**Product**
A 10 in electronic drum pad, used as snare or tom in an electronic kit.

**Who needs it and why**
- Drummers who practise in flats and play small stages.
- They want the feel of a tensioned drum head with little sound in the room, and separate sounds from head and rim.

**Volume**
- 40,000 a year.

**Must fit**
- Standard 10 in (254 mm) drum heads, so that players can replace the head.
- A standard drum key for a 5 mm square.
- Upright rack L-rods of 9.5, 10.5 and 12 mm, clamped by hand without tools.
- One cable with a 6.35 mm three-contact plug (IEC 60603-11), its body up to 15 mm across, within reach of the fingers.
- The trigger input of a usual sound module. The pad has no supply or battery of its own.

**Playing**
- Head and rim strokes reach the module as two signals.
- Nothing hard lies within 15 mm under the head.
- At playing tension, at least 4 mm of tightening remains, to take up stretch.
- Stick noise suits headphone practice in a flat.

**Strength**
- Clamped on any of the three rods, the pad carries 50 N anywhere on head or rim without slipping or yielding.

**Size and mass**
- At most 360 mm across, mount included, and 90 mm high, so that pads fit close together on a rack.
- At most 1.5 kg.

**Environment**
- Indoors and on stage, handled with sweaty hands. No sealing is needed.

**Open**
- Materials, processes and suppliers.

**Design reasoning**

## What the strokes and the hands put in

- **Blow on the far rim.** The rim's outer edge is 133 mm from the centre and the L-rod 141 mm on the other side. 50 N × 274 mm gives 13.7 N·m. The pad's own 13 N at 141 mm adds 1.8, so the clamp sees 15.5 N·m.
- **Tuning.** I assume 200 N a rod, still to be tested. Six rods pull 1,200 N.
- **Hand on the clamp.** A hand gives about 2.5 N·m. On an M6 thread that is 2.5 / (0.2 × 0.006) = 2.1 kN. I count on 1.5 kN.

## Choices that shape the pad

| Question | Chosen | Alternative | Why it loses |
|---|---|---|---|
| Head | open woven mesh | plastic film | film closes about 48,000 mm² and drives the air, so it is loud |
| Tension rods | six | four | spans grow from 138 to 194 mm, and the hoop bends about four times as much under the same spread pull |
| | | eight | room beside the clamp falls from 32 to 16 mm, with two more rods to tune |
| Head sensing | three foam columns on a plate | one column in the middle | a blow at radius 90 mm is 90 mm from the column; with three, the nearest is 58 to 79 mm away |
| Rim sensing | disc on the base's floor | contact strip in the rim | its wire would have to reach a hoop that moves and comes off with each head |
| Clamp | steel cover and eye bolt | split plastic sleeve | bored for 12 mm, it must close by 2.5 mm on a 9.5 mm rod, and the plastic holds the grip for years |
| Bearing edge | loose ring | one piece with the base | the edge would shrink with a base that has a clamp block on one side only |

## Stretching the head

The shell ring is 250 mm outside at the top and 251 mm at the foot, with a half-round edge 68 mm above the underside. The mesh is potted in a channel of 254 mm inside diameter. The hoop's shoulder presses this channel down, and six M5 rods on a 275 mm circle pull the hoop.

The head ring can go down 8 mm from finger-tight before it meets the lugs. Playing tension takes 2 to 3 mm. Each rod runs in a flanged brass insert, pressed in from below so that the pull seats its flange. All 10 mm of thread are engaged throughout the travel.

The hoop has no guide. Holes of 5.6 mm on 4.5 mm shanks let it tilt as each rod is turned.

## Telling head from rim

The columns stand at radius 32 mm on a steel plate, and the plate rests on soft pads at radius 58 mm. A blow therefore bends the plate's middle, where the piezo disc is bonded. Post, pad, plate and column add up to 39 + 10 + 1 + 20 = 70 mm, so with the head off the columns stand 2 mm above the bearing edge and always touch the mesh.

The rim's disc is 27 mm across and held on a 10 mm pad. Its edge overhangs by 8.5 mm and lags behind a shock in the base. The module compares both peaks. Piezo discs make their own voltage, so no supply is needed.

## Gripping three sizes of rod

The L-rod passes through the cover's lower hole, the eye and the upper hole. The wing nut draws the eye outward, and the rod seats in a vee of about 110° in each hole. The clamping force closes through metal alone.

- 1.5 kN puts 750 N on each hole. The holes are 35.6 mm apart, so 15.5 N·m changes this by 435 N and both stay gripped.
- Friction at the vees is at least 0.15 × 1,500 = 225 N, against 63 N of blow and weight.
- The cover's front, taken as a strip 45 mm wide and 2 mm thick, simply supported over 35.6 mm and loaded through a 12 mm washer, sees about 520 MPa at 2.1 kN. C45 quenched and tempered as usual yields from about 490 MPa, so the cover must be made harder than that; its hardness is still to be specified.
- Each leg passes 435 N to two screws, about 6 MPa on the plastic.
- At the block's root, its two 3 mm side walls, 33 mm deep, see 11.7 N·m / 1,090 mm³ = 11 MPa. ABS yields near 40.

## Cable side

The jack sits in a flat of the bowl, a quarter turn from the clamp and 35 mm to the side of a lug. A 15 mm plug leaves over 16 mm for a finger beside that lug and passes 1 mm under the skirt.

## Pieces at 40,000 a year

| Piece | Material | Process | What it asks of the shape |
|---|---|---|---|
| Base | ABS | injection moulding | 3 mm main walls, thin ribs, lugs cored from below, slides for jack hole and eye pocket |
| Shell ring | ABS | injection moulding | even wall, parting line off the bearing edge |
| Mesh | woven polyester | formed hot, trimmed | rounded collar |
| Head ring | aluminium 6063-T6 | channel coiled to a ring | one section, butt joint |
| Hoop | steel DC01, chromed | strip rolled, welded, pressed, pierced | one thickness, rounded bends |
| Rim cover | EPDM | compression moulding | an undercut that rubber strips from |
| Tension rod | steel C10C, plated | cold heading, thread rolling | modest collar |
| Clamp cover | steel C45, powder coated | progressive die, hardening | bend radius 1.5 × thickness |
| Eye bolt | steel C45, zinc plated | forging, turning, drilling | draft, stock on the stud |
| Wing nut | zinc, chromed | die casting, tapping | draft |
| Sensor plate | galvanised DX51D | blanking, tumbling | round corners |
| Pads, patches, columns | foam | die-cut; columns sawn from cord | stock thicknesses |
| Board | FR4 | etched and soldered | sockets at the edge |

Plating and coating protect the steel that hands touch. Bought: piezo discs with leads, lead plugs and sockets, jack and nut, brass inserts, washers, screws and potting resin.

## Building it up

1. Press the inserts hot into the lugs from below.
2. Slide in the eye bolt, push the cover over it, drive four screws, then add washer and wing nut.
3. Fit the soldered jack board, its nut and its two screws.
4. Stick the rim sensor to the floor. Build and try the head sensor in a jig, set it on its posts and plug in both discs.
5. Add shell ring, potted head, and hoop with its rubber.
6. Fit washers and rods, and tighten crosswise.

## Against the brief

| Target | Verdict |
|---|---|
| Standard 10 in heads | missed: the hoop's skirt is 266.6 mm inside, so only heads with a ring up to 266 mm outside fit; the skirt must widen to the largest 10 in ring on sale, still to be measured, and rods, lugs and clamp move out with it, for which 37 mm of width is free |
| 5 mm drum key | met for key barrels under 7.9 mm: the rubber is 137.5 - 133 = 4.5 mm from the rod's axis, and the play in the hoop's holes can bring it 0.55 mm nearer; missed for thicker ones, which can rub on the rim's rubber; the rods' new circle must clear the usual barrels too, also to be measured |
| L-rods 9.5 to 12 mm, by hand | met: 12.6 mm holes; the smallest rod grips after 3.6 of 4.5 mm of draw |
| Three-contact plug, 15 mm body | met: it passes 1 mm under the skirt |
| No supply | met |
| Two signals | wired as tip and ring; separation, and the level at usual modules' trigger inputs, to be tested |
| 15 mm free of hard parts | met inside the bearing edge: the plate is 19 mm below the mesh |
| 4 mm of tightening left | met: at least 5 mm of travel is left; the rubber's brow stands 8 mm above the mesh at finger-tight, so from a playing tension at 3 mm it clears 8 - 3 = 5 mm, where a rim 2 mm lower would clear only 3 mm |
| Quiet in a flat | to be tested |
| 50 N anywhere | met by the sums above for single blows, once the cover's yield exceeds 520 MPa; creep of the ABS lugs under 200 N a rod to be worked out, repeated blows to be tested |
| 360 mm across, 90 mm high | met: 323 mm with the eye bolt fully out, 82 mm at finger-tight |
| 1.5 kg | met: 1.3 kg design mass |

Trade-offs I accept:

- The head signal at radius 90 mm is estimated at a quarter of that at the centre, still to be tested.
- A 12 mm L-rod has less than 1 mm beside the hoop, so its end should stay below it.
- The cover's screws form their thread in plastic, which wears if they are often removed.
- Each lug's wall thins to 2 mm beside its boss, and the ribs have only half a degree of draft.

## Hoop still too narrow

The model that follows still has the narrow skirt and its rod circle. Both the wider skirt and the key clearance hold up its release: a drum key with a barrel over 7.9 mm can brush the rubber until the rods move out.

design.py (build123d, millimetres) builds the pieces and their assembly, and ends with product, the parts list, where each made piece names the folder of its shop programs.

FILE: design.py
"""Two-zone mesh-head electronic drum pad, 10 inch. Pieces are drawn with the clamp along +x."""

from functools import cache
from math import acos, cos, radians, sin, sqrt, tan

from build123d import *


CLAMP_HEADING = 210  # the clamp stands midway between two lugs
LUGS, FIRST_LUG, ROD_CIRCLE_R = 6, 30, 137.5

# Base
WALL, RIB, DRAFT = 3, 1.8, 1
SLOPE = tan(radians(DRAFT))
BASE_R, SKIRT_Z, FLANGE_Z, FLANGE_ROUND = 137, 20, 38, 2
RIDGE_R, RIDGE_W, RIDGE_H = 126.2, 1.3, 2.5
KEY_W, KEY_H, KEY_PLAY, KEY_ANGLE = 3, 2, 0.4, -90  # keeps the shell from turning
LUG_BOTTOM, LUG_TOP, LUG_ROUND, LUG_BLEND = 18, 50.5, 1.2, 1
LUG_FOOT_R, LUG_WAIST_R, LUG_TOP_R = 11, 9.7, 6.6
LUG_MOUTH_D, LUG_MOUTH_Z = 8.5, 45
NUT_D, NUT_L, NUT_FLANGE_D, NUT_FLANGE_T = 6.5, 10, 10, 1  # flanged heat-set insert M5, drawn at the root of its knurl
NUT_SEAT_Z = LUG_MOUTH_Z - NUT_L + NUT_FLANGE_T
LUG_BOSS_R, LUG_CORE_R, LUG_CORE_Z = 5.6, 6.7, 41
BOWL_R, BOWL_FLAT_X, JACK_FLAT, BOWL_ROUND = 103, 80, 88, 4
WEB, GUSSET_Y, SPINE_Y, SPINE_Z, SPINE_END_Z = 2.3, 9, 24, 34, 14  # three gussets brace each lug, two spines carry the pad from the clamp
VENT_D, VENT_CIRCLE_R, VENT_ANGLES = 30, 78, (60, 143, 180, 217)
POST_WALL, POST_R, CUP_PLAY, CUP_WALL, CUP_H = 2.5, 58, 0.5, 1.5, 1.2

# Clamp, for L-rods of 9.5, 10.5 and 12 mm
CLAMP_X, CLAMP_W, CLAMP_H = 158.5, 52, 37.6
AXIS_Z = CLAMP_H / 2
COVER_T, COVER_BEND_R = 2, 3  # hardening steel bends no tighter
L_ROD_X, L_ROD_HOLE_D, VEE_TIP, VEE_ROUND = 141, 12.6, 7.7, 1
VEE_ANGLE = acos(L_ROD_HOLE_D / 2 / VEE_TIP)  # where the vee leaves the round of the hole
COVER_END_X, COVER_SCREW_X, COVER_SCREW_Y = 94, 104, 12.5
COVER_HOLE_D, COUNTERSINK_D, BOSS_D, PILOT_D = 5.3, 8.2, 7.5, 2.9  # ISO 15065 countersinks for ST3.5
FRONT_X, BLOCK_PLAY = CLAMP_X - COVER_T, 0.3  # inside the cover's front; play of the block in the cover
BLOCK_X, BLOCK_BOTTOM, BLOCK_TOP = FRONT_X - BLOCK_PLAY, COVER_T + BLOCK_PLAY, CLAMP_H - COVER_T
EYE_R, EYE_T, EYE_HOLE_D, EYE_LEAD_IN, EYE_WEB, EYE_DRAFT = 10.5, 9, 13, 1.3, 3, 7
NECK_D, NECK_X, SHOULDER_X, SHOULDER_R, EYE_PLAY = 8.5, 8, 11, 0.5, 0.4
STUD_D, STUD_PITCH, STUD_END_X, STUD_THREAD_X, STUD_HOLE_D = 6, 1, 39.5, 13.5, 7
POCKET_X, POCKET_W, POCKET_H = L_ROD_X - EYE_R - EYE_PLAY, 2 * (EYE_R + EYE_PLAY), EYE_T + 2 * EYE_PLAY
SHELF_Z, KEEPER_Z = AXIS_Z - POCKET_H / 2, AXIS_Z + POCKET_H / 2
EYE_DRAW = FRONT_X - L_ROD_X - SHOULDER_X  # a 9.5 mm rod is tight in the vees after 3.6
STUD_WASHER_T = 1.6
HUB_D, HUB_TIP_D, HUB_H, HUB_PARTING = 11.6, 10.2, 14.5, 5.5
WING_R, WING_T, WING_CORNER_Z, WING_TOP, WING_INNER_R = 18.6, 3.6, 13, 20.5, 8

# Shell, and head of woven polyester
SHELL_R, EDGE_Z = 125, 68  # the bearing edge for a standard 10 inch head
MESH_T, COLLAR_ANGLE, HEM_R, HEM_Z = 0.5, 44, 128.8, 60
HEAD_RING_R, HEAD_RING_W, HEAD_RING_H, HEAD_RING_WALL, HEAD_RING_KEY = 127, 5.2, 5, 1, 0.25  # 254 mm inside

# Hoop and rim cover
HOOP_T, HOOP_BEND_R = 1.2, 1.2
HOOP_R, SKIRT_R = 128.2, 133.3  # inside the upper wall and the skirt
HOOP_BOTTOM, HOOP_SEAT_Z, HOOP_TOP = 54.5, 63.5, 79.5
HOOP_LIP_R = 126.5  # the top edge turns inward under the rim cover
EAR_R, EAR_W, EAR_TIP_W, EAR_ROOT_W, EAR_SLOPE, EAR_BLEND, EAR_HOLE_D = 143.5, 14, 16, 30, 55, 3.5, 5.6
EAR_Z = HOOP_SEAT_Z + HOOP_T
RIM_R, RIM_CREST_R, RIM_INNER_R = 133, 126, 123.8
RIM_BOTTOM, RIM_BROW_Z, RIM_TOP = 75.5, 76.5, 82
RIM_LEG_Z, RIM_LEG_T = 70, 0.8

# Tension rod: M5, with the 5 mm square of a drum key
ROD_D, ROD_PITCH, ROD_SHANK_D, ROD_L, ROD_PLAIN_L = 5, 0.8, 4.5, 35, 11.5
COLLAR_D, COLLAR_H, SQUARE, SQUARE_CORNER_D, ROD_HEAD_H = 7.5, 2, 5, 6.5, 8.5
ROD_WASHER_T = 1
TUNE_DOWN = HOOP_SEAT_Z - HEAD_RING_H - LUG_TOP  # from finger-tight, as drawn, until the head ring meets the lugs; 2 to 3 gives playing tension, and the rim cover's brow stays clear of the mesh throughout

# Sensors
FOAM_D, FOAM_T, COLUMN_H, PATCH_T = 18, 10, 20, 2
FOAM_PRELOAD = 2  # the columns stand so far above the bearing edge with the head off
FOAM_SQUEEZE = 0.6  # under the mesh, pads and columns are drawn so far into each face that they are stuck to
COLUMNS, COLUMN_R = 3, 32  # well inside the posts, so that a blow anywhere on the mesh dishes the plate at the head's disc
PLATE_T, PLATE_CORNER = 1, 14
POST_Z = EDGE_Z + FOAM_PRELOAD - COLUMN_H - PLATE_T - FOAM_T
PLATE_Z = POST_Z + FOAM_T - 2 * FOAM_SQUEEZE
PIEZO_D, PIEZO_T, CERAMIC_D, CERAMIC_T = 27, 0.3, 20, 0.25
RIM_PAD_D, RIM_PAD_T = 10, 2
RIM_PIEZO_R, RIM_PIEZO_ANGLE = 66, -90  # on the floor, in line with a lug; its free edge answers to the shock of a rim stroke

# Jack for a 6.35 mm three-pole plug (IEC 60603-11) and its board
JACK_ANGLE, JACK_X, JACK_Y, JACK_Z = -90, JACK_FLAT - WALL, 35, 11.5  # between two lugs, with room for fingers beside the plug
JACK_L, JACK_W, JACK_H, JACK_RISE = 21, 18.2, 15.6, 8
NOSE_D, NOSE_L, TAIL_D, TAIL_L = 11, 8.9, 8.7, 3
JACK_HOLE_D, PLUG_D, PLUG_L = 11.4, 6.35, 31.5
JACK_PINS = [(-4.35 - 6.35 * k, side * 8.115) for k in range(3) for side in (-1, 1)]
JACK_NUT_AF, JACK_NUT_H, JACK_SEAT_D, JACK_SEAT_X = 14, 3, 15, JACK_FLAT + 0.5
BOARD_L, BOARD_W, BOARD_T, BOARD_CORNER, BOARD_GAP = 39, 39, 1.6, 4, 2
BOARD_HOLES, BOARD_HOLE_D = [(-10, -15), (-10, 15)], 3.5
BOARD_POST_D, BOARD_PILOT_D, BOARD_PILOT_L = 6, 2.3, 11
SOCKETS = [(-34.5, 8), (-34.5, -8)]  # JST PH side-entry headers, for the head and the rim
SOCKET_PITCH, SOCKET_BACK, SOCKET_MOUTH, SOCKET_W, SOCKET_H = 2, 1.35, 6.25, 5.9, 4.8
LEAD_PLUG_L, LEAD_PLUG_W, LEAD_PLUG_H, LEAD_PLUG_IN, LEAD_PLUG_GRIP = 6.85, 4.8, 3.6, 4.85, 0.04
BOARD_Z = JACK_Z + JACK_RISE

UP = (Align.CENTER, Align.CENTER, Align.MIN)
DOWN = (Align.CENTER, Align.CENTER, Align.MAX)
LUG_PLACES = PolarLocations(ROD_CIRCLE_R, LUGS, FIRST_LUG).locations
POSTS = PolarLocations(POST_R, COLUMNS).locations
RIM_SEAT = Rot(Z=RIM_PIEZO_ANGLE) * Pos(RIM_PIEZO_R, 0, WALL)
JACK_SIDE = Rot(Z=JACK_ANGLE) * Pos(Y=JACK_Y)
BOARD_POSTS = [JACK_SIDE * Pos(JACK_X + x, y) for x, y in BOARD_HOLES]
COVER_SCREWS = [(COVER_SCREW_X, side * COVER_SCREW_Y) for side in (-1, 1)]


def outline(*corners):
    """A face through corners (x, y), or (x, y, radius) where they are rounded."""
    with BuildSketch() as face:
        Polygon(*[c[:2] for c in corners], align=None)
        for x, y, radius in (c for c in corners if len(c) == 3):
            fillet(face.vertices().sort_by_distance((x, y, 0))[0], radius)
    return face.sketch


def turned(*corners):
    """The solid of a half section (r, z) about z."""
    with BuildPart() as part:
        revolve(Plane.XZ * outline(*corners), Axis.Z)
    return part.part


def cone(d, z0, z1, draft=DRAFT):
    """A pin that is d across at z0 and narrows toward z1."""
    return turned((0, z0), (d / 2, z0), (d / 2 - abs(z1 - z0) * tan(radians(draft)), z1), (0, z1))


def taper(x0, x1, y0, y1, z0, z1, draft=DRAFT):
    """A block that has these sizes at z0 and narrows toward z1."""
    with BuildPart() as part:
        for z, inset in ((z0, 0), (z1, abs(z1 - z0) * tan(radians(draft)))):
            with BuildSketch(Plane.XY.offset(z)), Locations(((x0 + x1) / 2, (y0 + y1) / 2)):
                Rectangle(x1 - x0 - 2 * inset, y1 - y0 - 2 * inset)
        loft(ruled=True)
    return part.part


@cache
def bowl(inset, top):
    """The bowl under the flange, flat at the clamp and at the jack; inset is measured from its outside."""
    lean = (top - inset) * SLOPE
    with BuildPart() as part:
        add(cone(2 * (BOWL_R - inset), inset, top, -DRAFT))
        for angle, x in ((0, BOWL_FLAT_X - inset), (JACK_ANGLE, JACK_FLAT - inset)):
            extrude(Rot(Z=angle) * (Plane.XZ * outline((x, inset), (x + lean, top), (BASE_R, top), (BASE_R, inset))), BASE_R, both=True, mode=Mode.SUBTRACT)
        fillet([e for e in part.edges() if e.bounding_box().size.Z > WALL], 2 * WALL - inset)
        fillet(part.edges().group_by(Axis.Z)[0], BOWL_ROUND - inset)
    return part.part


def shell_key(play):
    return Rot(Z=KEY_ANGLE) * taper(SHELL_R - 2 * WALL, RIDGE_R + RIDGE_W / 2, -KEY_W / 2 - play, KEY_W / 2 + play, FLANGE_Z, FLANGE_Z + KEY_H + play, 5)


def lug():
    """A lug from the skirt's edge upward."""
    with BuildPart() as part:
        with BuildSketch(Plane.XZ) as half:
            with BuildLine():
                Polyline((LUG_TOP_R, LUG_TOP), (0, LUG_TOP), (0, SKIRT_Z), (LUG_FOOT_R, SKIRT_Z))
                ThreePointArc((LUG_FOOT_R, SKIRT_Z), (LUG_WAIST_R, (SKIRT_Z + LUG_TOP) / 2), (LUG_TOP_R, LUG_TOP))
            make_face()
            fillet(half.vertices().sort_by_distance((LUG_TOP_R, LUG_TOP, 0))[0], LUG_ROUND)
        revolve(axis=Axis.Z)
    return part.part


def lug_core():
    """The hollow of a lug: a cone from below, round the boss that takes the nut, and the mouth."""
    with BuildPart() as part:
        add(turned((0, 0), (LUG_FOOT_R - WALL + 0.5, 0), (LUG_FOOT_R - WALL, LUG_BOTTOM), (LUG_CORE_R, LUG_CORE_Z, 0.4), (LUG_BOSS_R, LUG_CORE_Z, 0.4),
                   (LUG_BOSS_R - 0.1, NUT_SEAT_Z), (NUT_D / 2, NUT_SEAT_Z), (NUT_D / 2, LUG_MOUTH_Z), (0, LUG_MOUTH_Z)))
        add(cone(LUG_MOUTH_D, LUG_TOP, LUG_MOUTH_Z))
    return part.part


def flange():
    """The flange with its skirt, the ridge that centres the shell, and the lugs."""
    roof, skirt_in, ridge_z = FLANGE_Z - WALL, BASE_R - WALL, FLANGE_Z + RIDGE_H
    ridge = turned((RIDGE_R, FLANGE_Z), (RIDGE_R + RIDGE_W, FLANGE_Z), (RIDGE_R + RIDGE_W - 0.1, ridge_z, 0.5), (RIDGE_R + 0.1, ridge_z, 0.5))
    foot = turned((0, LUG_BOTTOM), (LUG_FOOT_R - 0.1, LUG_BOTTOM, 1.5), (LUG_FOOT_R, SKIRT_Z), (0, SKIRT_Z))
    with BuildPart() as part:
        add(turned((0, SKIRT_Z), (BASE_R, SKIRT_Z), (BASE_R - (FLANGE_Z - SKIRT_Z) * SLOPE, FLANGE_Z, FLANGE_ROUND), (0, FLANGE_Z)))
        with Locations(LUG_PLACES):
            add(lug())
        fillet([e for e in part.edges() if e.geom_type == GeomType.BSPLINE], LUG_BLEND)
        add([ridge, shell_key(0), *[p * foot for p in LUG_PLACES]])
        add(turned((0, 0), (skirt_in + SKIRT_Z * SLOPE, 0), (skirt_in - (roof - SKIRT_Z) * SLOPE, roof, 1), (0, roof)), mode=Mode.SUBTRACT)
    return part.part


def clamp_block():
    """The block inside the clamp cover, and the pad under the cover's seat."""
    back, half, front, roof = BOWL_FLAT_X - 1, CLAMP_W / 2 - 0.1, BASE_R - WALL - 1, FLANGE_Z - WALL
    with BuildPart() as part:
        add([taper(back, BLOCK_X, -half, half, SKIRT_Z, z) for z in (BLOCK_BOTTOM, BLOCK_TOP)])
        fillet([e for e in part.edges().filter_by(Axis.Y) if e.center().X > L_ROD_X and abs(e.center().Z - SKIRT_Z) > 1], COVER_BEND_R)
        with Locations(COVER_SCREWS):  # pads that the lower screws clamp on
            add(cone(BOSS_D, BLOCK_BOTTOM, COVER_T))
        add(taper(back, front, -half, half, SKIRT_Z, roof, -DRAFT))
        add(taper(back, front - 0.5, -half - WALL, half + WALL, roof, BLOCK_TOP - WALL))
    return part.part


def eye_pocket(end):
    """The slot that guides the eye between shelf and keeper, open toward the cover's front."""
    return Pos(Z=AXIS_Z) * Rot(Y=90) * taper(-POCKET_H / 2, POCKET_H / 2, -POCKET_W / 2, POCKET_W / 2, POCKET_X, end, -DRAFT / 2)


def clamp_hollows():
    """The cover's seat, the block's cells, the eye's pocket and the L-rod's way through it."""
    first, last, floor, pocket, half = BOWL_FLAT_X + 1, BLOCK_X - WALL, BLOCK_BOTTOM + WALL, POCKET_W / 2, CLAMP_W / 2
    cells = [(last, pocket + WEB, half - WALL), (last, WALL - half, -pocket - WEB), (POCKET_X - WALL, -pocket, pocket)]
    with BuildPart() as part:
        add([taper(first, x, y0, y1, BLOCK_TOP, floor, DRAFT / 2) for x, y0, y1 in cells])
        with Locations(COVER_SCREWS):
            add(cone(BOSS_D, BLOCK_TOP, floor, -DRAFT / 2), mode=Mode.SUBTRACT)
            add([cone(PILOT_D, z, AXIS_Z, DRAFT / 2) for z in (COVER_T, BLOCK_TOP)])
            add([cone(COVER_HOLE_D - 0.6, z, z + way * 0.6, 45) for z, way in ((COVER_T, 1), (BLOCK_TOP, -1))])
        add(taper(BOWL_FLAT_X - 2 * WALL, CLAMP_X, -half - 0.3, half + 0.3, BLOCK_TOP, FLANGE_Z + RIDGE_H + 1, -DRAFT))
        add(eye_pocket(CLAMP_X))
        add([taper(POCKET_X, last, -pocket, pocket, z0, z1) for z0, z1 in ((BLOCK_BOTTOM, SHELF_Z - WALL), (BLOCK_TOP, KEEPER_Z + WALL))])
        with BuildSketch(Plane.XY.offset(AXIS_Z)), Locations((L_ROD_X + 1, 0)):
            SlotCenterToCenter(2, L_ROD_HOLE_D + 1)
        extrude(amount=POCKET_H / 2 + WALL, both=True)
    return part.part


def bowl_edges(builder, z):
    """Where the bowl meets the flange's face at z."""
    return [e for e in builder.edges() if abs((e @ 0.5).Z - z) < 0.01 and (e @ 0.5 - Vector(0, 0, z)).length < BOWL_R + WALL]


def cup(d):
    """A low rim on z = 0 that places a foam pad."""
    r = d / 2 + CUP_PLAY
    return turned((r, 0), (r + CUP_WALL, 0), (r + CUP_WALL - 0.1, CUP_H), (r + 0.2, CUP_H))


def post():
    """A post for a pad of the sensor plate."""
    top = FOAM_D / 2 + CUP_PLAY + CUP_WALL
    foot = top + (POST_Z - WALL) * SLOPE
    return turned((0, WALL - 1), (foot + 1.5, WALL - 1), (foot + 1.5, WALL), (foot, WALL, 1), (top, POST_Z), (0, POST_Z)) + Pos(Z=POST_Z) * cup(FOAM_D)


def web(root, tip, *corners):
    """A rib through corners (x, z), which thins from the level of its root to that of its tip."""
    with BuildPart() as part:
        extrude(Plane.XZ * outline(*corners), WEB, both=True)
        add(taper(-2 * BASE_R, 2 * BASE_R, -WEB / 2, WEB / 2, root, tip, DRAFT / 2), mode=Mode.INTERSECT)
    return part.part


def along_jack(d, x0, x1, draft=0):
    """A pin on the jack's axis, d across at x0."""
    return JACK_SIDE * Pos(x0, 0, JACK_Z) * Rot(Y=90) * cone(d, 0, x1 - x0, draft)


def make_base():
    roof, skirt, post_d = FLANGE_Z - WALL, BASE_R - WALL + 1, FOAM_D + 2 * (CUP_PLAY + CUP_WALL)
    gusset = web(roof, 0, (BOWL_FLAT_X - WALL, roof), (skirt, roof), (skirt, SKIRT_Z - 0.7), (BOWL_R + WALL, 0, 10), (BOWL_FLAT_X - WALL, 0))
    spine = web(WALL - 1, SPINE_Z, (BOWL_FLAT_X, 0), (BOWL_FLAT_X, SPINE_Z), (0, SPINE_Z), (-BOWL_R, SPINE_END_Z), (-BOWL_R, 0))
    with BuildPart() as base:
        add([flange(), bowl(0, roof)])
        fillet(bowl_edges(base, roof), WALL / 3)
        add([clamp_block(), *[p * Pos(Y=y) * gusset for p in PolarLocations(0, LUGS, FIRST_LUG).locations for y in (-GUSSET_Y, 0, GUSSET_Y)]])
        add([bowl(WALL, FLANGE_Z + 1), *[p * lug_core() for p in LUG_PLACES]], mode=Mode.SUBTRACT)
        fillet(bowl_edges(base, FLANGE_Z), WALL)
        add(clamp_hollows(), mode=Mode.SUBTRACT)

        # On the floor: spines, hollow posts for the sensor plate, seats for the rim's disc and the jack, posts for the board
        add([*[Pos(Y=y) * spine & bowl(WALL / 2, roof) for y in (-SPINE_Y, SPINE_Y)],
             *[p * post() for p in POSTS], RIM_SEAT * cup(RIM_PAD_D),
             *[p * cone(BOARD_POST_D, BOARD_Z, WALL, -DRAFT) for p in BOARD_POSTS],
             JACK_SIDE * taper(JACK_X, JACK_X + 1.5, -JACK_SEAT_D / 2, JACK_SEAT_D / 2, WALL - 1, BOARD_Z - 0.5, 0),
             along_jack(JACK_SEAT_D, JACK_X + 2, JACK_SEAT_X)])
        add([*[p * cone(post_d - 2 * POST_WALL, POST_Z - POST_WALL, 0, -DRAFT) for p in POSTS],
             *[p * cone(BOARD_PILOT_D, BOARD_Z, BOARD_Z - BOARD_PILOT_L, DRAFT / 2) for p in BOARD_POSTS],
             *[p * cone(BOARD_POST_D - WALL + 0.5, 0, BOARD_Z - BOARD_PILOT_L - RIB) for p in BOARD_POSTS],
             *[Rot(Z=angle) * Pos(VENT_CIRCLE_R, 0) * cone(VENT_D, 0, WALL, -DRAFT) for angle in VENT_ANGLES],
             along_jack(JACK_HOLE_D, JACK_X, JACK_SEAT_X, -DRAFT)], mode=Mode.SUBTRACT)
    return base.part


def make_shell():
    lean, z = (EDGE_Z - FLANGE_Z) * SLOPE, EDGE_Z - WALL / 2
    with BuildPart() as shell:
        with BuildSketch(Plane.XZ):
            with BuildLine():
                Polyline((SHELL_R, z), (SHELL_R + lean, FLANGE_Z), (SHELL_R + lean - WALL, FLANGE_Z), (SHELL_R - WALL, z))
                ThreePointArc((SHELL_R - WALL, z), (SHELL_R - WALL / 2, EDGE_Z), (SHELL_R, z))  # bearing edge
            make_face()
        revolve(axis=Axis.Z)
        add(shell_key(KEY_PLAY), mode=Mode.SUBTRACT)
    return shell.part


def mesh_face(t):
    """Corners of the mesh, t outside its inner face: over the bearing edge and down into the head ring."""
    fall = radians(COLLAR_ANGLE)
    top = SHELL_R - WALL / 2 + (WALL / 2 + t) * tan(fall / 2)
    knee_z = EDGE_Z + t - (HEM_R + t - top) * tan(fall)
    return [(0, EDGE_Z + t), (top, EDGE_Z + t, WALL / 2 + t), (HEM_R + t, knee_z, 1 + t), (HEM_R + t, HEM_Z)]


def make_mesh():
    with BuildPart() as mesh:
        add(turned(*mesh_face(MESH_T), *mesh_face(0)[::-1]))
    return mesh.part


def head_ring_section():
    """A channel, about the middle of its box; its mouth narrows, to key the resin."""
    w, h, t = HEAD_RING_W / 2, HEAD_RING_H / 2, HEAD_RING_WALL
    mouth = w - t - HEAD_RING_KEY
    return [(-w, -h), (w, -h), (w, h), (mouth, h), (w - t, t - h), (t - w, t - h), (-mouth, h), (-w, h)]


def make_head_ring():
    with BuildPart() as ring:
        add(turned(*[(HEAD_RING_R + HEAD_RING_W / 2 + r, z) for r, z in head_ring_section()]))
    return ring.part

def make_resin():
    """It fills the head ring round the mesh's hem."""
    inner, outer, hem = HEAD_RING_R + HEAD_RING_WALL, HEAD_RING_R + HEAD_RING_W - HEAD_RING_WALL, HEM_R + MESH_T
    floor, top = HOOP_SEAT_Z - HEAD_RING_H + HEAD_RING_WALL, HOOP_SEAT_Z - 0.4
    key = HEAD_RING_KEY * (top - floor) / (HOOP_SEAT_Z - floor)
    with BuildPart() as resin:
        add(turned((inner, floor), (outer, floor), (outer - key, top), (hem, top), (hem, HEM_Z), (HEM_R, HEM_Z), (HEM_R, top), (inner + key, top)))
    return resin.part

def hoop_form(t, bottom, reach):
    """The solid that fills the hoop out to t from its inner face, down to bottom, with ears out to reach."""
    top, run = HOOP_SEAT_Z + t, 1 / tan(radians(EAR_SLOPE))
    half = EAR_W / 2 + t * tan(radians(EAR_SLOPE / 2))
    foot = half + (top - bottom) * run
    with BuildPart() as form:
        with Locations((0, 0, bottom)):
            Cylinder(SKIRT_R + t, top - bottom, align=UP)
        ear = extrude(Plane.YZ.offset(HOOP_R) * outline((-foot, bottom), (foot, bottom), (half, top), (-half, top)), reach - HOOP_R, dir=(1, 0, 0), mode=Mode.PRIVATE)
        with PolarLocations(0, LUGS, FIRST_LUG):
            add(ear)
        fillet([e for e in form.edges() if e.geom_type != GeomType.LINE and e.bounding_box().size.Z > 1], EAR_BLEND - t)
        fillet([e for e in form.edges().group_by(Axis.Z)[-1] if Vector(e.center().X, e.center().Y).length < reach - 1], HOOP_BEND_R + t)
        crown, wall, root = HOOP_TOP - HOOP_T + t, HOOP_R + t, HOOP_BEND_R + HOOP_T - t
        add(turned((0, top - 1), (wall + root + 0.2, top - 1), (wall + root + 0.2, top), (wall, top, root), (wall, crown, 2 * HOOP_T + t), (0, crown)))
    return form.part


def make_hoop():
    with BuildPart() as hoop:
        add(hoop_form(HOOP_T, HOOP_BOTTOM, EAR_R + 2))
        add(hoop_form(0, HOOP_BOTTOM - 1, EAR_R + 4), mode=Mode.SUBTRACT)
        with BuildSketch():  # trim
            Circle(SKIRT_R + HOOP_T + 0.2)
            with PolarLocations(0, LUGS, FIRST_LUG):
                add(outline((HOOP_R + 4, -EAR_ROOT_W / 2), (EAR_R, -EAR_TIP_W / 2, 2), (EAR_R, EAR_TIP_W / 2, 2), (HOOP_R + 4, EAR_ROOT_W / 2)))
            Circle(HOOP_LIP_R, mode=Mode.SUBTRACT)
            with Locations(LUG_PLACES):
                Circle(EAR_HOLE_D / 2, mode=Mode.SUBTRACT)
        extrude(amount=RIM_TOP, mode=Mode.INTERSECT)
    return hoop.part


def make_rim_cover():
    outer, bend = HOOP_R + HOOP_T, 3 * HOOP_T
    catch_z = HOOP_TOP - bend + sqrt((bend - HOOP_T) ** 2 - (HOOP_LIP_R - outer + bend) ** 2)
    with BuildPart() as cover:
        add(turned((RIM_INNER_R, RIM_BROW_Z, 0.8), (HOOP_R - 1.4, RIM_BROW_Z, 0.5), (HOOP_R - RIM_LEG_T, RIM_LEG_Z), (HOOP_R, RIM_LEG_Z), (HOOP_R, RIM_BOTTOM),
                   (RIM_R, RIM_BOTTOM, 1), (RIM_R, RIM_TOP, 3.5), (RIM_CREST_R, RIM_TOP, 2.5)))
        with BuildSketch(Plane.XZ):  # slot that hooks under the hoop's lip
            add(outline((HOOP_R, RIM_BOTTOM), (outer, RIM_BOTTOM), (outer, HOOP_TOP, bend), (outer - 2 * bend, HOOP_TOP), (outer - 2 * bend, catch_z),
                        (HOOP_LIP_R, catch_z), (HOOP_R, HOOP_TOP - bend)))
            Rectangle(2 * HOOP_LIP_R, 2 * RIM_TOP, mode=Mode.SUBTRACT)
        revolve(axis=Axis.Z, mode=Mode.SUBTRACT)
    return cover.part


def rod_profile(thread_d, head_d):
    """Half section of a tension rod; the collar bears at z = 0."""
    shank, tip = ROD_SHANK_D / 2, thread_d / 2
    step = [(tip, -ROD_PLAIN_L), (shank, -ROD_PLAIN_L)] if tip != shank else []
    return [(0, -ROD_L), (shank - 0.4, -ROD_L), (tip, 0.6 - ROD_L), *step, (shank, 0), (COLLAR_D / 2, 0), (COLLAR_D / 2, COLLAR_H - 0.5),
            (head_d / 2, COLLAR_H), (head_d / 2, ROD_HEAD_H - 0.6), (head_d / 2 - 1, ROD_HEAD_H), (0, ROD_HEAD_H)]


def make_tension_rod():
    with BuildPart() as rod:
        add(turned(*rod_profile(ROD_D, SQUARE_CORNER_D)))
        with BuildSketch(Plane.XY.offset(COLLAR_H)):
            Circle(COLLAR_D)
            Rectangle(SQUARE, SQUARE, mode=Mode.SUBTRACT)
        extrude(amount=ROD_HEAD_H, mode=Mode.SUBTRACT)
    return rod.part


def make_clamp_cover():
    t, r = COVER_T, COVER_BEND_R
    x, y = L_ROD_HOLE_D / 2 * cos(VEE_ANGLE), L_ROD_HOLE_D / 2 * sin(VEE_ANGLE)
    with BuildPart() as cover:
        with BuildSketch(Plane.XZ):
            add(outline((COVER_END_X, 0), (CLAMP_X, 0, r + t), (CLAMP_X, CLAMP_H, r + t), (COVER_END_X, CLAMP_H),
                        (COVER_END_X, CLAMP_H - t), (FRONT_X, CLAMP_H - t, r), (FRONT_X, t, r), (COVER_END_X, t)))
        extrude(amount=CLAMP_W / 2, both=True)
        fillet(cover.edges().filter_by(Axis.Z).group_by(Axis.X)[0], t)
        with BuildSketch(), Locations((L_ROD_X, 0)):
            Circle(L_ROD_HOLE_D / 2)
            add(outline((0, 0), (x, -y), (VEE_TIP, 0, VEE_ROUND), (x, y)))
        extrude(amount=CLAMP_H, mode=Mode.SUBTRACT)
        with Locations(Plane.YZ.offset(CLAMP_X)), Locations((0, AXIS_Z)):
            Hole(STUD_HOLE_D / 2, t)
        with Locations(Pos(Z=CLAMP_H), Rot(X=180)), Locations(COVER_SCREWS):
            CounterSinkHole(COVER_HOLE_D / 2, COUNTERSINK_D / 2, t, 90)
    return cover.part


def eye():
    """The forged eye, sunk from both faces, before it is drilled; the sinks lead the L-rod in."""
    r, mouth = EYE_R - EYE_T / 2 * tan(radians(EYE_DRAFT)), EYE_HOLE_D / 2 + EYE_LEAD_IN
    half = [(0, EYE_WEB / 2), (mouth - (EYE_T - EYE_WEB) / 2, EYE_WEB / 2, 2), (mouth, EYE_T / 2), (r, EYE_T / 2, 1.5)]
    return turned(*half, (EYE_R, 0), *[(c[0], -c[1], *c[2:]) for c in half[::-1]])


def make_eye_bolt():
    r = STUD_D / 2
    with BuildPart() as bolt:
        add(eye())
        add(Rot(Y=90) * turned((0, NECK_X), (NECK_D / 2, NECK_X), (NECK_D / 2, SHOULDER_X), (r, SHOULDER_X, SHOULDER_R), (r, STUD_END_X - 0.7), (r - 0.7, STUD_END_X), (0, STUD_END_X)))
        Hole(EYE_HOLE_D / 2)
    return bolt.part


def make_wing_nut():
    hub = HUB_D / 2
    with BuildPart() as nut:
        with BuildSketch(Plane.XZ):
            add(outline((hub - 2, HUB_PARTING), (hub, HUB_PARTING), (WING_R, WING_CORNER_Z), (WING_R - 0.6, WING_TOP, 1.5), (WING_INNER_R, WING_TOP, 1.5), (hub - 2, HUB_H - 1)))
        extrude(amount=WING_T, both=True)
        add(taper(-2 * WING_R, 2 * WING_R, -WING_T / 2, WING_T / 2, HUB_PARTING, WING_TOP), mode=Mode.INTERSECT)
        mirror(about=Plane.YZ)
        add(turned((0, 0), (hub - 0.15, 0, 0.4), (hub, HUB_PARTING), (HUB_TIP_D / 2, HUB_H, 0.8), (0, HUB_H)))
        Hole(STUD_D / 2)
    return nut.part


def make_sensor_plate():
    """It floats on a pad at each corner and carries the head's disc."""
    with BuildPart() as plate:
        with BuildSketch() as blank:
            RegularPolygon(POST_R + 2 * PLATE_CORNER, COLUMNS)
            fillet(blank.vertices(), PLATE_CORNER)
        extrude(amount=PLATE_T)
    return plate.part


def make_foam_disc(d=FOAM_D, thickness=FOAM_T):
    with BuildPart() as disc:
        Cylinder(d / 2, thickness, align=UP)
    return disc.part


def make_column():
    return make_foam_disc(FOAM_D, COLUMN_H)


def make_rim_pad():
    return make_foam_disc(RIM_PAD_D, RIM_PAD_T)


def make_lead_patch():
    """It holds the leads down on a piezo disc, so that they don't shake at the solder."""
    return make_foam_disc(PIEZO_D, PATCH_T)


def make_board():
    """The jack's shoulder is at x = 0; the parts stand on the face at z = BOARD_T."""
    with BuildPart() as board:
        with BuildSketch():
            with Locations((-BOARD_GAP - BOARD_L / 2, 0)):
                RectangleRounded(BOARD_L, BOARD_W, BOARD_CORNER)
            with Locations(BOARD_HOLES):
                Circle(BOARD_HOLE_D / 2, mode=Mode.SUBTRACT)
            with Locations(SOCKETS), GridLocations(0, SOCKET_PITCH, 1, 2):
                Circle(0.375, mode=Mode.SUBTRACT)
            with Locations(JACK_PINS):
                Circle(0.7, mode=Mode.SUBTRACT)
        extrude(amount=BOARD_T)
    return board.part


def make_jack():
    """It stands on z = 0, with its shoulder at x = 0."""
    with BuildPart() as jack:
        Box(JACK_L, JACK_W, JACK_H, align=(Align.MAX, Align.CENTER, Align.MIN))
        for d, length in ((NOSE_D, NOSE_L), (TAIL_D, -JACK_L - TAIL_L)):
            with BuildSketch(Plane.YZ), Locations((0, JACK_RISE)):
                Circle(d / 2)
            extrude(amount=length)
        with Locations(Plane.YZ.offset(NOSE_L)), Locations((0, JACK_RISE)):
            Hole(PLUG_D / 2, PLUG_L)
        with Locations(JACK_PINS):
            Cylinder(0.6, 3.3, align=DOWN)
    return jack.part


def make_lead_plug(grip=LEAD_PLUG_GRIP):
    """As it sits in its socket; its friction ribs are drawn as an oversize."""
    with BuildPart() as plug:
        with Locations((LEAD_PLUG_IN - SOCKET_MOUTH, 0, SOCKET_H / 2)):
            Box(LEAD_PLUG_L, LEAD_PLUG_W + grip, LEAD_PLUG_H + grip, align=(Align.MAX, Align.CENTER, Align.CENTER))
    return plug.part


def make_lead_socket():
    """It stands on z = 0, with its pins at x = 0."""
    with BuildPart() as socket:
        with Locations((SOCKET_BACK, 0)):
            Box(SOCKET_BACK + SOCKET_MOUTH, SOCKET_W, SOCKET_H, align=(Align.MAX, Align.CENTER, Align.MIN))
        add(make_lead_plug(0), mode=Mode.SUBTRACT)
        with GridLocations(0, SOCKET_PITCH, 1, 2):
            Cylinder(0.3, 3.4, align=DOWN)
    return socket.part


def make_piezo():
    with BuildPart() as disc:
        Cylinder(PIEZO_D / 2, PIEZO_T, align=UP)
        Cylinder(CERAMIC_D / 2, PIEZO_T + CERAMIC_T, align=UP)
    return disc.part


def make_nut(d, across_flats, height):
    with BuildPart() as nut:
        with BuildSketch():
            RegularPolygon(across_flats / 2, 6, major_radius=False)
            Circle(d / 2, mode=Mode.SUBTRACT)
        extrude(amount=height)
    return nut.part


def make_lug_nut():
    """Its flange bears at z = 0, under the lug's boss, against the rod's pull; its knurl holds it in and keeps it from turning."""
    top = NUT_L - NUT_FLANGE_T
    return turned((ROD_D / 2, -NUT_FLANGE_T), (NUT_FLANGE_D / 2, -NUT_FLANGE_T), (NUT_FLANGE_D / 2, 0), (NUT_D / 2, 0), (NUT_D / 2, top), (ROD_D / 2, top))


def make_washer(bore, d, thickness):
    return turned((bore / 2, 0), (d / 2, 0), (d / 2, thickness), (bore / 2, thickness))


def make_screw(d, length, head):
    """A thread-forming screw with a cross recess; head is its half section, from the shank up."""
    with BuildPart() as screw:
        add(turned((0, -length), (0.1 * d, -length), (d / 2, 0.8 * d - length), *head))
        with BuildSketch(Plane.XY.offset(head[-1][1])):
            Rectangle(d, 0.8)
            Rectangle(0.8, d)
        extrude(amount=-1.3, mode=Mode.SUBTRACT)
    return screw.part


if __name__ == "__main__":
    PAD = Rot(Z=CLAMP_HEADING)
    lugs = [PAD * place for place in LUG_PLACES]
    stud = PAD * Pos(CLAMP_X, 0, AXIS_Z) * Rot(Y=90)
    board = PAD * JACK_SIDE * Pos(JACK_X, 0, BOARD_Z + BOARD_T) * Rot(X=180)
    sockets = [board * Pos(*xy, BOARD_T) for xy in SOCKETS]
    head_piezo, rim_piezo = PAD * Pos(Z=PLATE_Z) * Rot(X=180), PAD * RIM_SEAT * Pos(Z=RIM_PAD_T)
    columns = [PAD * p for p in PolarLocations(COLUMN_R, COLUMNS, 180 / COLUMNS)]
    rod, disc, column, piezo, patch = make_tension_rod(), make_foam_disc(), make_column(), make_piezo(), make_lead_patch()
    socket, plug = make_lead_socket(), make_lead_plug()
    lug_nut, rod_washer = make_lug_nut(), make_washer(5.3, 10, ROD_WASHER_T)
    cover_screw = make_screw(3.5, 13, [(1.75, -2.35), (3.65, -0.45), (3.65, -0.05), (0, -0.05)])
    board_screw = make_screw(2.9, 9.5, [(1.45, 0), (2.75, 0), (2.75, 1.4), (1.8, 2.4), (0, 2.4)])
    assembly = Compound(children=[
        PAD * make_base(),  # Base-1
        PAD * make_shell(),  # Shell ring-1
        Location() * make_mesh(),  # Mesh-1
        Pos(Z=HOOP_SEAT_Z - HEAD_RING_H / 2) * make_head_ring(),  # Head ring-1
        Location() * make_resin(),  # Resin-1
        PAD * make_hoop(),  # Hoop-1
        Location() * make_rim_cover(),  # Rim cover-1
        *[p * Pos(Z=EAR_Z + ROD_WASHER_T) * rod for p in lugs],  # Tension rod
        *[p * Pos(Z=EAR_Z) * rod_washer for p in lugs],  # Rod washer
        *[p * Pos(Z=NUT_SEAT_Z) * lug_nut for p in lugs],  # Lug nut
        PAD * make_clamp_cover(),  # Clamp cover-1
        *[PAD * face * Pos(*xy) * cover_screw for face in (Pos(Z=CLAMP_H), Rot(X=180)) for xy in COVER_SCREWS],  # Cover screw
        PAD * Pos(L_ROD_X, 0, AXIS_Z) * make_eye_bolt(),  # Eye bolt-1
        stud * make_washer(6.4, 12, STUD_WASHER_T),  # Stud washer-1
        stud * Pos(Z=STUD_WASHER_T) * Rot(Z=90) * make_wing_nut(),  # Wing nut-1
        PAD * Pos(Z=PLATE_Z) * make_sensor_plate(),  # Sensor plate-1
        *[PAD * p * Pos(Z=POST_Z - FOAM_SQUEEZE) * disc for p in POSTS],  # Head pad
        PAD * RIM_SEAT * make_rim_pad(),  # Rim pad-1
        *[p * Pos(Z=PLATE_Z + PLATE_T - FOAM_SQUEEZE) * column for p in columns],  # Column foam
        *[p * piezo for p in (head_piezo, rim_piezo)],  # Piezo
        *[p * Pos(Z=PIEZO_T + CERAMIC_T) * patch for p in (head_piezo, rim_piezo)],  # Lead patch
        board * make_board(),  # Board-1
        board * Pos(Z=BOARD_T) * make_jack(),  # Jack-1
        *[p * socket for p in sockets],  # Lead socket
        *[p * plug for p in sockets],  # Lead plug
        PAD * JACK_SIDE * Pos(JACK_SEAT_X, 0, JACK_Z) * Rot(Y=90) * make_nut(NOSE_D, JACK_NUT_AF, JACK_NUT_H),  # Jack nut-1
        *[board * Pos(*xy) * Rot(X=180) * board_screw for xy in BOARD_HOLES],  # Board screw
    ])

    def made(folder, material, finish, **more):
        return {"folder": folder, "material": material, "finish": finish, **more}

    def thread(male, d, pitch, start, end):
        return [{"male": male, "d": d, "pitch": pitch, "from": start, "to": end}]

    def copies(name, numbers):
        return [f"{name}-{n}" for n in numbers]

    def spot(place, x=0, y=0, z=0):
        return list((place * Pos(x, y, z)).position)

    def lead(colour, piezo, start, bends, socket, side):
        """A disc's 24 AWG lead, from under its patch to its plug."""
        y, back = side * SOCKET_PITCH / 2, LEAD_PLUG_IN - SOCKET_MOUTH - LEAD_PLUG_L
        start = spot(piezo, *start)
        points = [start, *[spot(PAD, *p) for p in bends], *[spot(socket, x, y, SOCKET_H / 2) for x in (back - 5, back)]]
        ways = [list((Vector(b) - Vector(a)).normalized()) for a, b in zip([start, *points], [*points[1:], points[-1]])]
        return {"d": 1.2, "finish": f"{colour} plastic", "through": [["frame", p, w] for p, w in zip(points, ways)]}

    AT_JACK = PAD * Rot(Z=JACK_ANGLE)
    OUT, JACK_OUT, ABOVE, BELOW = spot(PAD, 1), spot(AT_JACK, 1), [0, 0, 1], [0, 0, -1]
    SIX, THREE, TWO = range(1, LUGS + 1), range(1, COLUMNS + 1), (1, 2)
    TURN = 360 / ROD_PITCH  # degrees of a rod for 1 mm
    ROD_OUT = LUG_MOUTH_Z - (EAR_Z + ROD_WASHER_T - ROD_L) + 1
    NUT_OFF = L_ROD_X + STUD_END_X - CLAMP_X

    product = {
        "name": "Mesh-head electronic drum pad, 10 inch",
        "yearly": 40000,
        "pieces": {
            "Base": made("base", "ABS", "#2a2a2d plastic"),
            "Shell ring": made("shell", "ABS", "black plastic"),
            "Mesh": made("mesh", "fabric", "#2b2b2f fabric"),  # an open weave of polyester monofilament, drawn as a sheet
            "Head ring": made("head_ring", "aluminium 6063-T6", "aluminium"),
            "Resin": {"bought": "epoxy potting resin", "material": "epoxy", "finish": "black plastic", "grams": 9},
            "Hoop": made("hoop", "steel DC01", "chrome"),
            "Rim cover": made("rim_cover", "rubber EPDM", "black rubber"),
            "Tension rod": made("tension_rod", "cold-heading steel C10C", "chrome"),
            "Rod washer": {"bought": "ISO7089 M5", "finish": "chrome"},
            "Lug nut": {"bought": "flanged knurled brass heat-set insert M5x10", "material": "brass", "finish": "brass", "grams": 1.6,
                        "threads": thread(False, ROD_D, ROD_PITCH, [0, 0, -NUT_FLANGE_T], [0, 0, NUT_L - NUT_FLANGE_T])},
            "Clamp cover": made("clamp_cover", "steel C45", "#303238 paint"),
            "Cover screw": {"bought": "countersunk tapping screw ISO 7050 ST3.5x13", "material": "steel", "finish": "blackened steel", "grams": 0.9,
                            "threads": thread(True, 3.5, -1.3, [0, 0, -2.35], [0, 0, -13])},
            "Eye bolt": made("eye_bolt", "steel C45", "zinc steel", threads=thread(True, STUD_D, STUD_PITCH, [STUD_THREAD_X, 0, 0], [STUD_END_X, 0, 0])),
            "Stud washer": {"bought": "ISO7089 M6"},
            "Wing nut": made("wing_nut", "zinc", "chrome", threads=thread(False, STUD_D, STUD_PITCH, [0, 0, 0], [0, 0, HUB_H])),
            "Sensor plate": made("sensor_plate", "galvanised steel DX51D", "zinc steel"),
            "Head pad": made("foam_disc", "foam", "dark grey foam"),
            "Rim pad": made("rim_pad", "foam", "dark grey foam"),
            "Column foam": made("column", "foam", "dark grey foam"),
            "Lead patch": made("lead_patch", "foam", "black foam"),
            "Piezo": {"bought": "piezo disc 27 mm, 20 nF, 30 V, with leads", "material": "brass", "finish": "brass", "grams": 2},
            "Lead plug": {"bought": "JST PHR-2 plug, crimped on the disc's leads", "material": "PA6", "finish": "white plastic", "grams": 0.1},
            "Lead socket": {"bought": "JST S2B-PH-K header", "material": "PA6", "finish": "white plastic", "grams": 0.2},
            "Board": made("board", "FR4", "green plastic"),
            "Jack": {"bought": "6.35 mm stereo jack socket for boards, M11x1 nose", "material": "PA6", "finish": "black plastic", "grams": 8,
                     "threads": thread(True, NOSE_D, 1, [0, 0, JACK_RISE], [NOSE_L, 0, JACK_RISE])},
            "Jack nut": {"bought": "jack nut M11x1", "material": "PA6", "finish": "black plastic", "grams": 0.3,
                         "threads": thread(False, NOSE_D, 1, [0, 0, 0], [0, 0, JACK_NUT_H])},
            "Board screw": {"bought": "TAPPING 2.9x9.5"},
        },
        "bodies": {
            "frame": ["Base-1"],  # the sensor plate gives on its foam
            "hoop": ["Hoop-1", "Rim cover-1", "Mesh-1", "Head ring-1", "Resin-1"],  # only the mesh's hem goes with the hoop
            **{f"rod {n}": [f"Tension rod-{n}", f"Rod washer-{n}"] for n in SIX},  # a washer is loose on its rod and need not turn with it
            "eye bolt": ["Eye bolt-1"],
            "wing nut": ["Wing nut-1"],
        },
        "joins": [
            *[[f"Lug nut-{n}", "Base-1", "press"] for n in SIX],  # pressed in hot
            ["Rim cover-1", "Hoop-1", "snap"], ["Resin-1", "Head ring-1", "glue"], ["Mesh-1", "Resin-1", "glue"],
            ["Jack-1", "Board-1", "solder"], ["Piezo-1", "Sensor plate-1", "glue"],
            *[[f"Lead socket-{n}", "Board-1", "solder"] for n in TWO], *[[f"Lead plug-{n}", f"Lead socket-{n}", "press"] for n in TWO],
            # pads have adhesive on both faces, patches and columns on one
            *[[f"Head pad-{n}", other, "glue"] for n in THREE for other in ("Base-1", "Sensor plate-1")],
            *[["Rim pad-1", other, "glue"] for other in ("Base-1", "Piezo-2")],
            *[[f"Lead patch-{n}", f"Piezo-{n}", "glue"] for n in TWO], *[[f"Column foam-{n}", "Sensor plate-1", "glue"] for n in THREE],
        ],
        "bends": [["Mesh-1", other] for other in ("Shell ring-1", *copies("Column foam", THREE))],  # the mesh stretches over them as the hoop comes down

        "joints": [
            # the hoop has no guide: it tilts a little as each rod is turned, and lifts off with the head once the rods are out
            {"name": "tension", "type": "slide", "on": "frame", "moves": "hoop", "at": [0, 0, EAR_Z], "axis": BELOW, "range": [-FOAM_PRELOAD, TUNE_DOWN]},
            *[{"name": f"tune {n}", "type": "screw", "pitch": ROD_PITCH, "on": "frame", "moves": f"rod {n}", "at": spot(p, z=EAR_Z), "axis": BELOW,
               "range": [-ROD_OUT * TURN, TUNE_DOWN * TURN], "comes_out": True} for n, p in zip(SIX, lugs)],
            {"name": "wing nut", "type": "screw", "pitch": STUD_PITCH, "on": "eye bolt", "moves": "wing nut", "at": spot(stud), "axis": OUT,
             "range": [-360 * EYE_DRAW / STUD_PITCH, 360 * NUT_OFF / STUD_PITCH], "comes_out": True},
            {"name": "draw", "type": "slide", "on": "frame", "moves": "eye bolt", "at": spot(stud), "axis": OUT, "range": [-EYE_PLAY, EYE_DRAW]},
        ],

        "stops": [{"joint": "tension", "at": TUNE_DOWN, "between": ["Head ring-1", "Base-1"]},
                  {"joint": "draw", "at": -EYE_PLAY, "between": ["Eye bolt-1", "Base-1"]},
                  {"joint": "draw", "at": EYE_DRAW, "between": ["Eye bolt-1", "Clamp cover-1"]}],  # of the empty clamp; an L-rod meets the vees sooner
        "followers": [{"joint": "tension", "between": ["Hoop-1", *copies("Rod washer", SIX)], "toward": -1},  # the mesh, and the foam under it, lift the hoop against the rods
                      {"joint": "draw", "between": ["Wing nut-1", "Stud washer-1"], "pushed": True}],  # the nut bears on its washer and draws the bolt
        "cables": [
            lead("red", head_piezo, (5, 5, PIEZO_T + CERAMIC_T), [(13, -13, PLATE_Z - 2), (22, -25, POST_Z), (24, -31, SPINE_Z - 6)], sockets[0], 1),
            lead("black", head_piezo, (10, 6, PIEZO_T), [(16, -12, PLATE_Z - 2), (24, -25, POST_Z), (27, -31, SPINE_Z - 6)], sockets[0], -1),
            lead("yellow", rim_piezo, (-7, 2, PIEZO_T + CERAMIC_T), [(2, -50, 8), (12, -34, 8), (38, -32, 10)], sockets[1], 1),
            lead("blue", rim_piezo, (-11.5, -1, PIEZO_T), [(-1, -50, 8), (10, -32, 8), (41, -30, 10)], sockets[1], -1),
        ],
        "order": [
            {"put": ["Base-1"]},
            {"put": copies("Lug nut", SIX), "from": BELOW, "travel": 50},
            {"put": ["Eye bolt-1"], "from": OUT, "travel": 40},
            {"put": ["Clamp cover-1"], "from": OUT, "travel": 95},
            {"put": copies("Cover screw", (1, 2)), "from": ABOVE, "travel": 30},
            {"put": copies("Cover screw", (3, 4)), "from": BELOW, "travel": 20},
            {"put": ["Stud washer-1"], "from": OUT, "travel": 30},
            {"put": ["Wing nut-1"], "from": OUT, "travel": 30},
            {"group": "jack board", "steps": [{"put": ["Board-1"]}, {"put": ["Jack-1", *copies("Lead socket", TWO)], "from": BELOW, "travel": 10}]},
            {"put": ["@jack board"], "path": [spot(AT_JACK, -NOSE_L - 0.5), [0, 0, 60]]},
            {"put": ["Jack nut-1"], "from": JACK_OUT, "travel": 45},
            {"put": copies("Board screw", TWO), "from": ABOVE, "travel": 45},
            {"group": "rim sensor", "steps": [{"put": ["Rim pad-1"]}, *[{"put": [n], "from": ABOVE, "travel": 10} for n in ("Piezo-2", "Lead patch-2")]]},
            {"put": ["@rim sensor"], "from": ABOVE, "travel": 50},
            {"group": "head sensor", "steps": [  # built in a jig that takes the plate by its outline, and tried, before it goes in
                {"put": ["Sensor plate-1"]}, *[{"put": n, "from": BELOW, "travel": 10} for n in (["Piezo-1"], ["Lead patch-1"], copies("Head pad", THREE))],
                {"put": copies("Column foam", THREE), "from": ABOVE, "travel": 10}]},
            {"put": ["@head sensor"], "from": ABOVE, "travel": 20},
            {"put": copies("Lead plug", TWO), "path": [spot(AT_JACK, -LEAD_PLUG_IN - 0.5), [0, 0, 12], spot(AT_JACK, 20, 0, 40)]},
            {"put": ["Shell ring-1"], "from": ABOVE, "travel": 40},
            {"group": "head", "steps": [{"put": ["Head ring-1"]}, {"put": ["Resin-1"], "in_place": "poured"}, {"put": ["Mesh-1"], "from": ABOVE, "travel": 20}]},
            {"put": ["@head"], "from": ABOVE, "travel": 30},
            {"group": "rim", "steps": [{"put": ["Hoop-1"]}, {"put": ["Rim cover-1"], "from": ABOVE, "travel": 20}]},
            {"put": ["@rim"], "from": ABOVE, "travel": 30},
            {"put": copies("Rod washer", SIX), "from": ABOVE, "travel": 20},
            {"put": copies("Tension rod", SIX), "from": ABOVE, "travel": 55},
        ],
        "show": [{"move": {"wing nut": -900}, "seconds": 2}, {"move": {f"tune {n}": 3 * TURN for n in SIX}, "seconds": 2.5},
                 {"move": {"wing nut": 0, **{f"tune {n}": 0 for n in SIX}}, "seconds": 2}],
        "stands": False,
        "mounted": ["Clamp cover-1"],  # on the L-rod of the rack
        "carries": [{"on": ["Hoop-1"], "newtons": 50}],  # a hand or stick, anywhere on mesh or rim
        "spec": {
            "size": [None, None, 82], "grams": 1300,
            "work": [{"drive": "wing nut", "by": "hand", "out": "draw", "travel": EYE_DRAW, "newtons": 1500}],
            "loads": [{"on": "Shell ring-1", "newtons": 50, "way": BELOW, "at": spot(PAD, WALL / 2 - SHELL_R, 0, EDGE_Z)}, {"joint": "wing nut", "newton_metres": 2.5}],
        },
    }
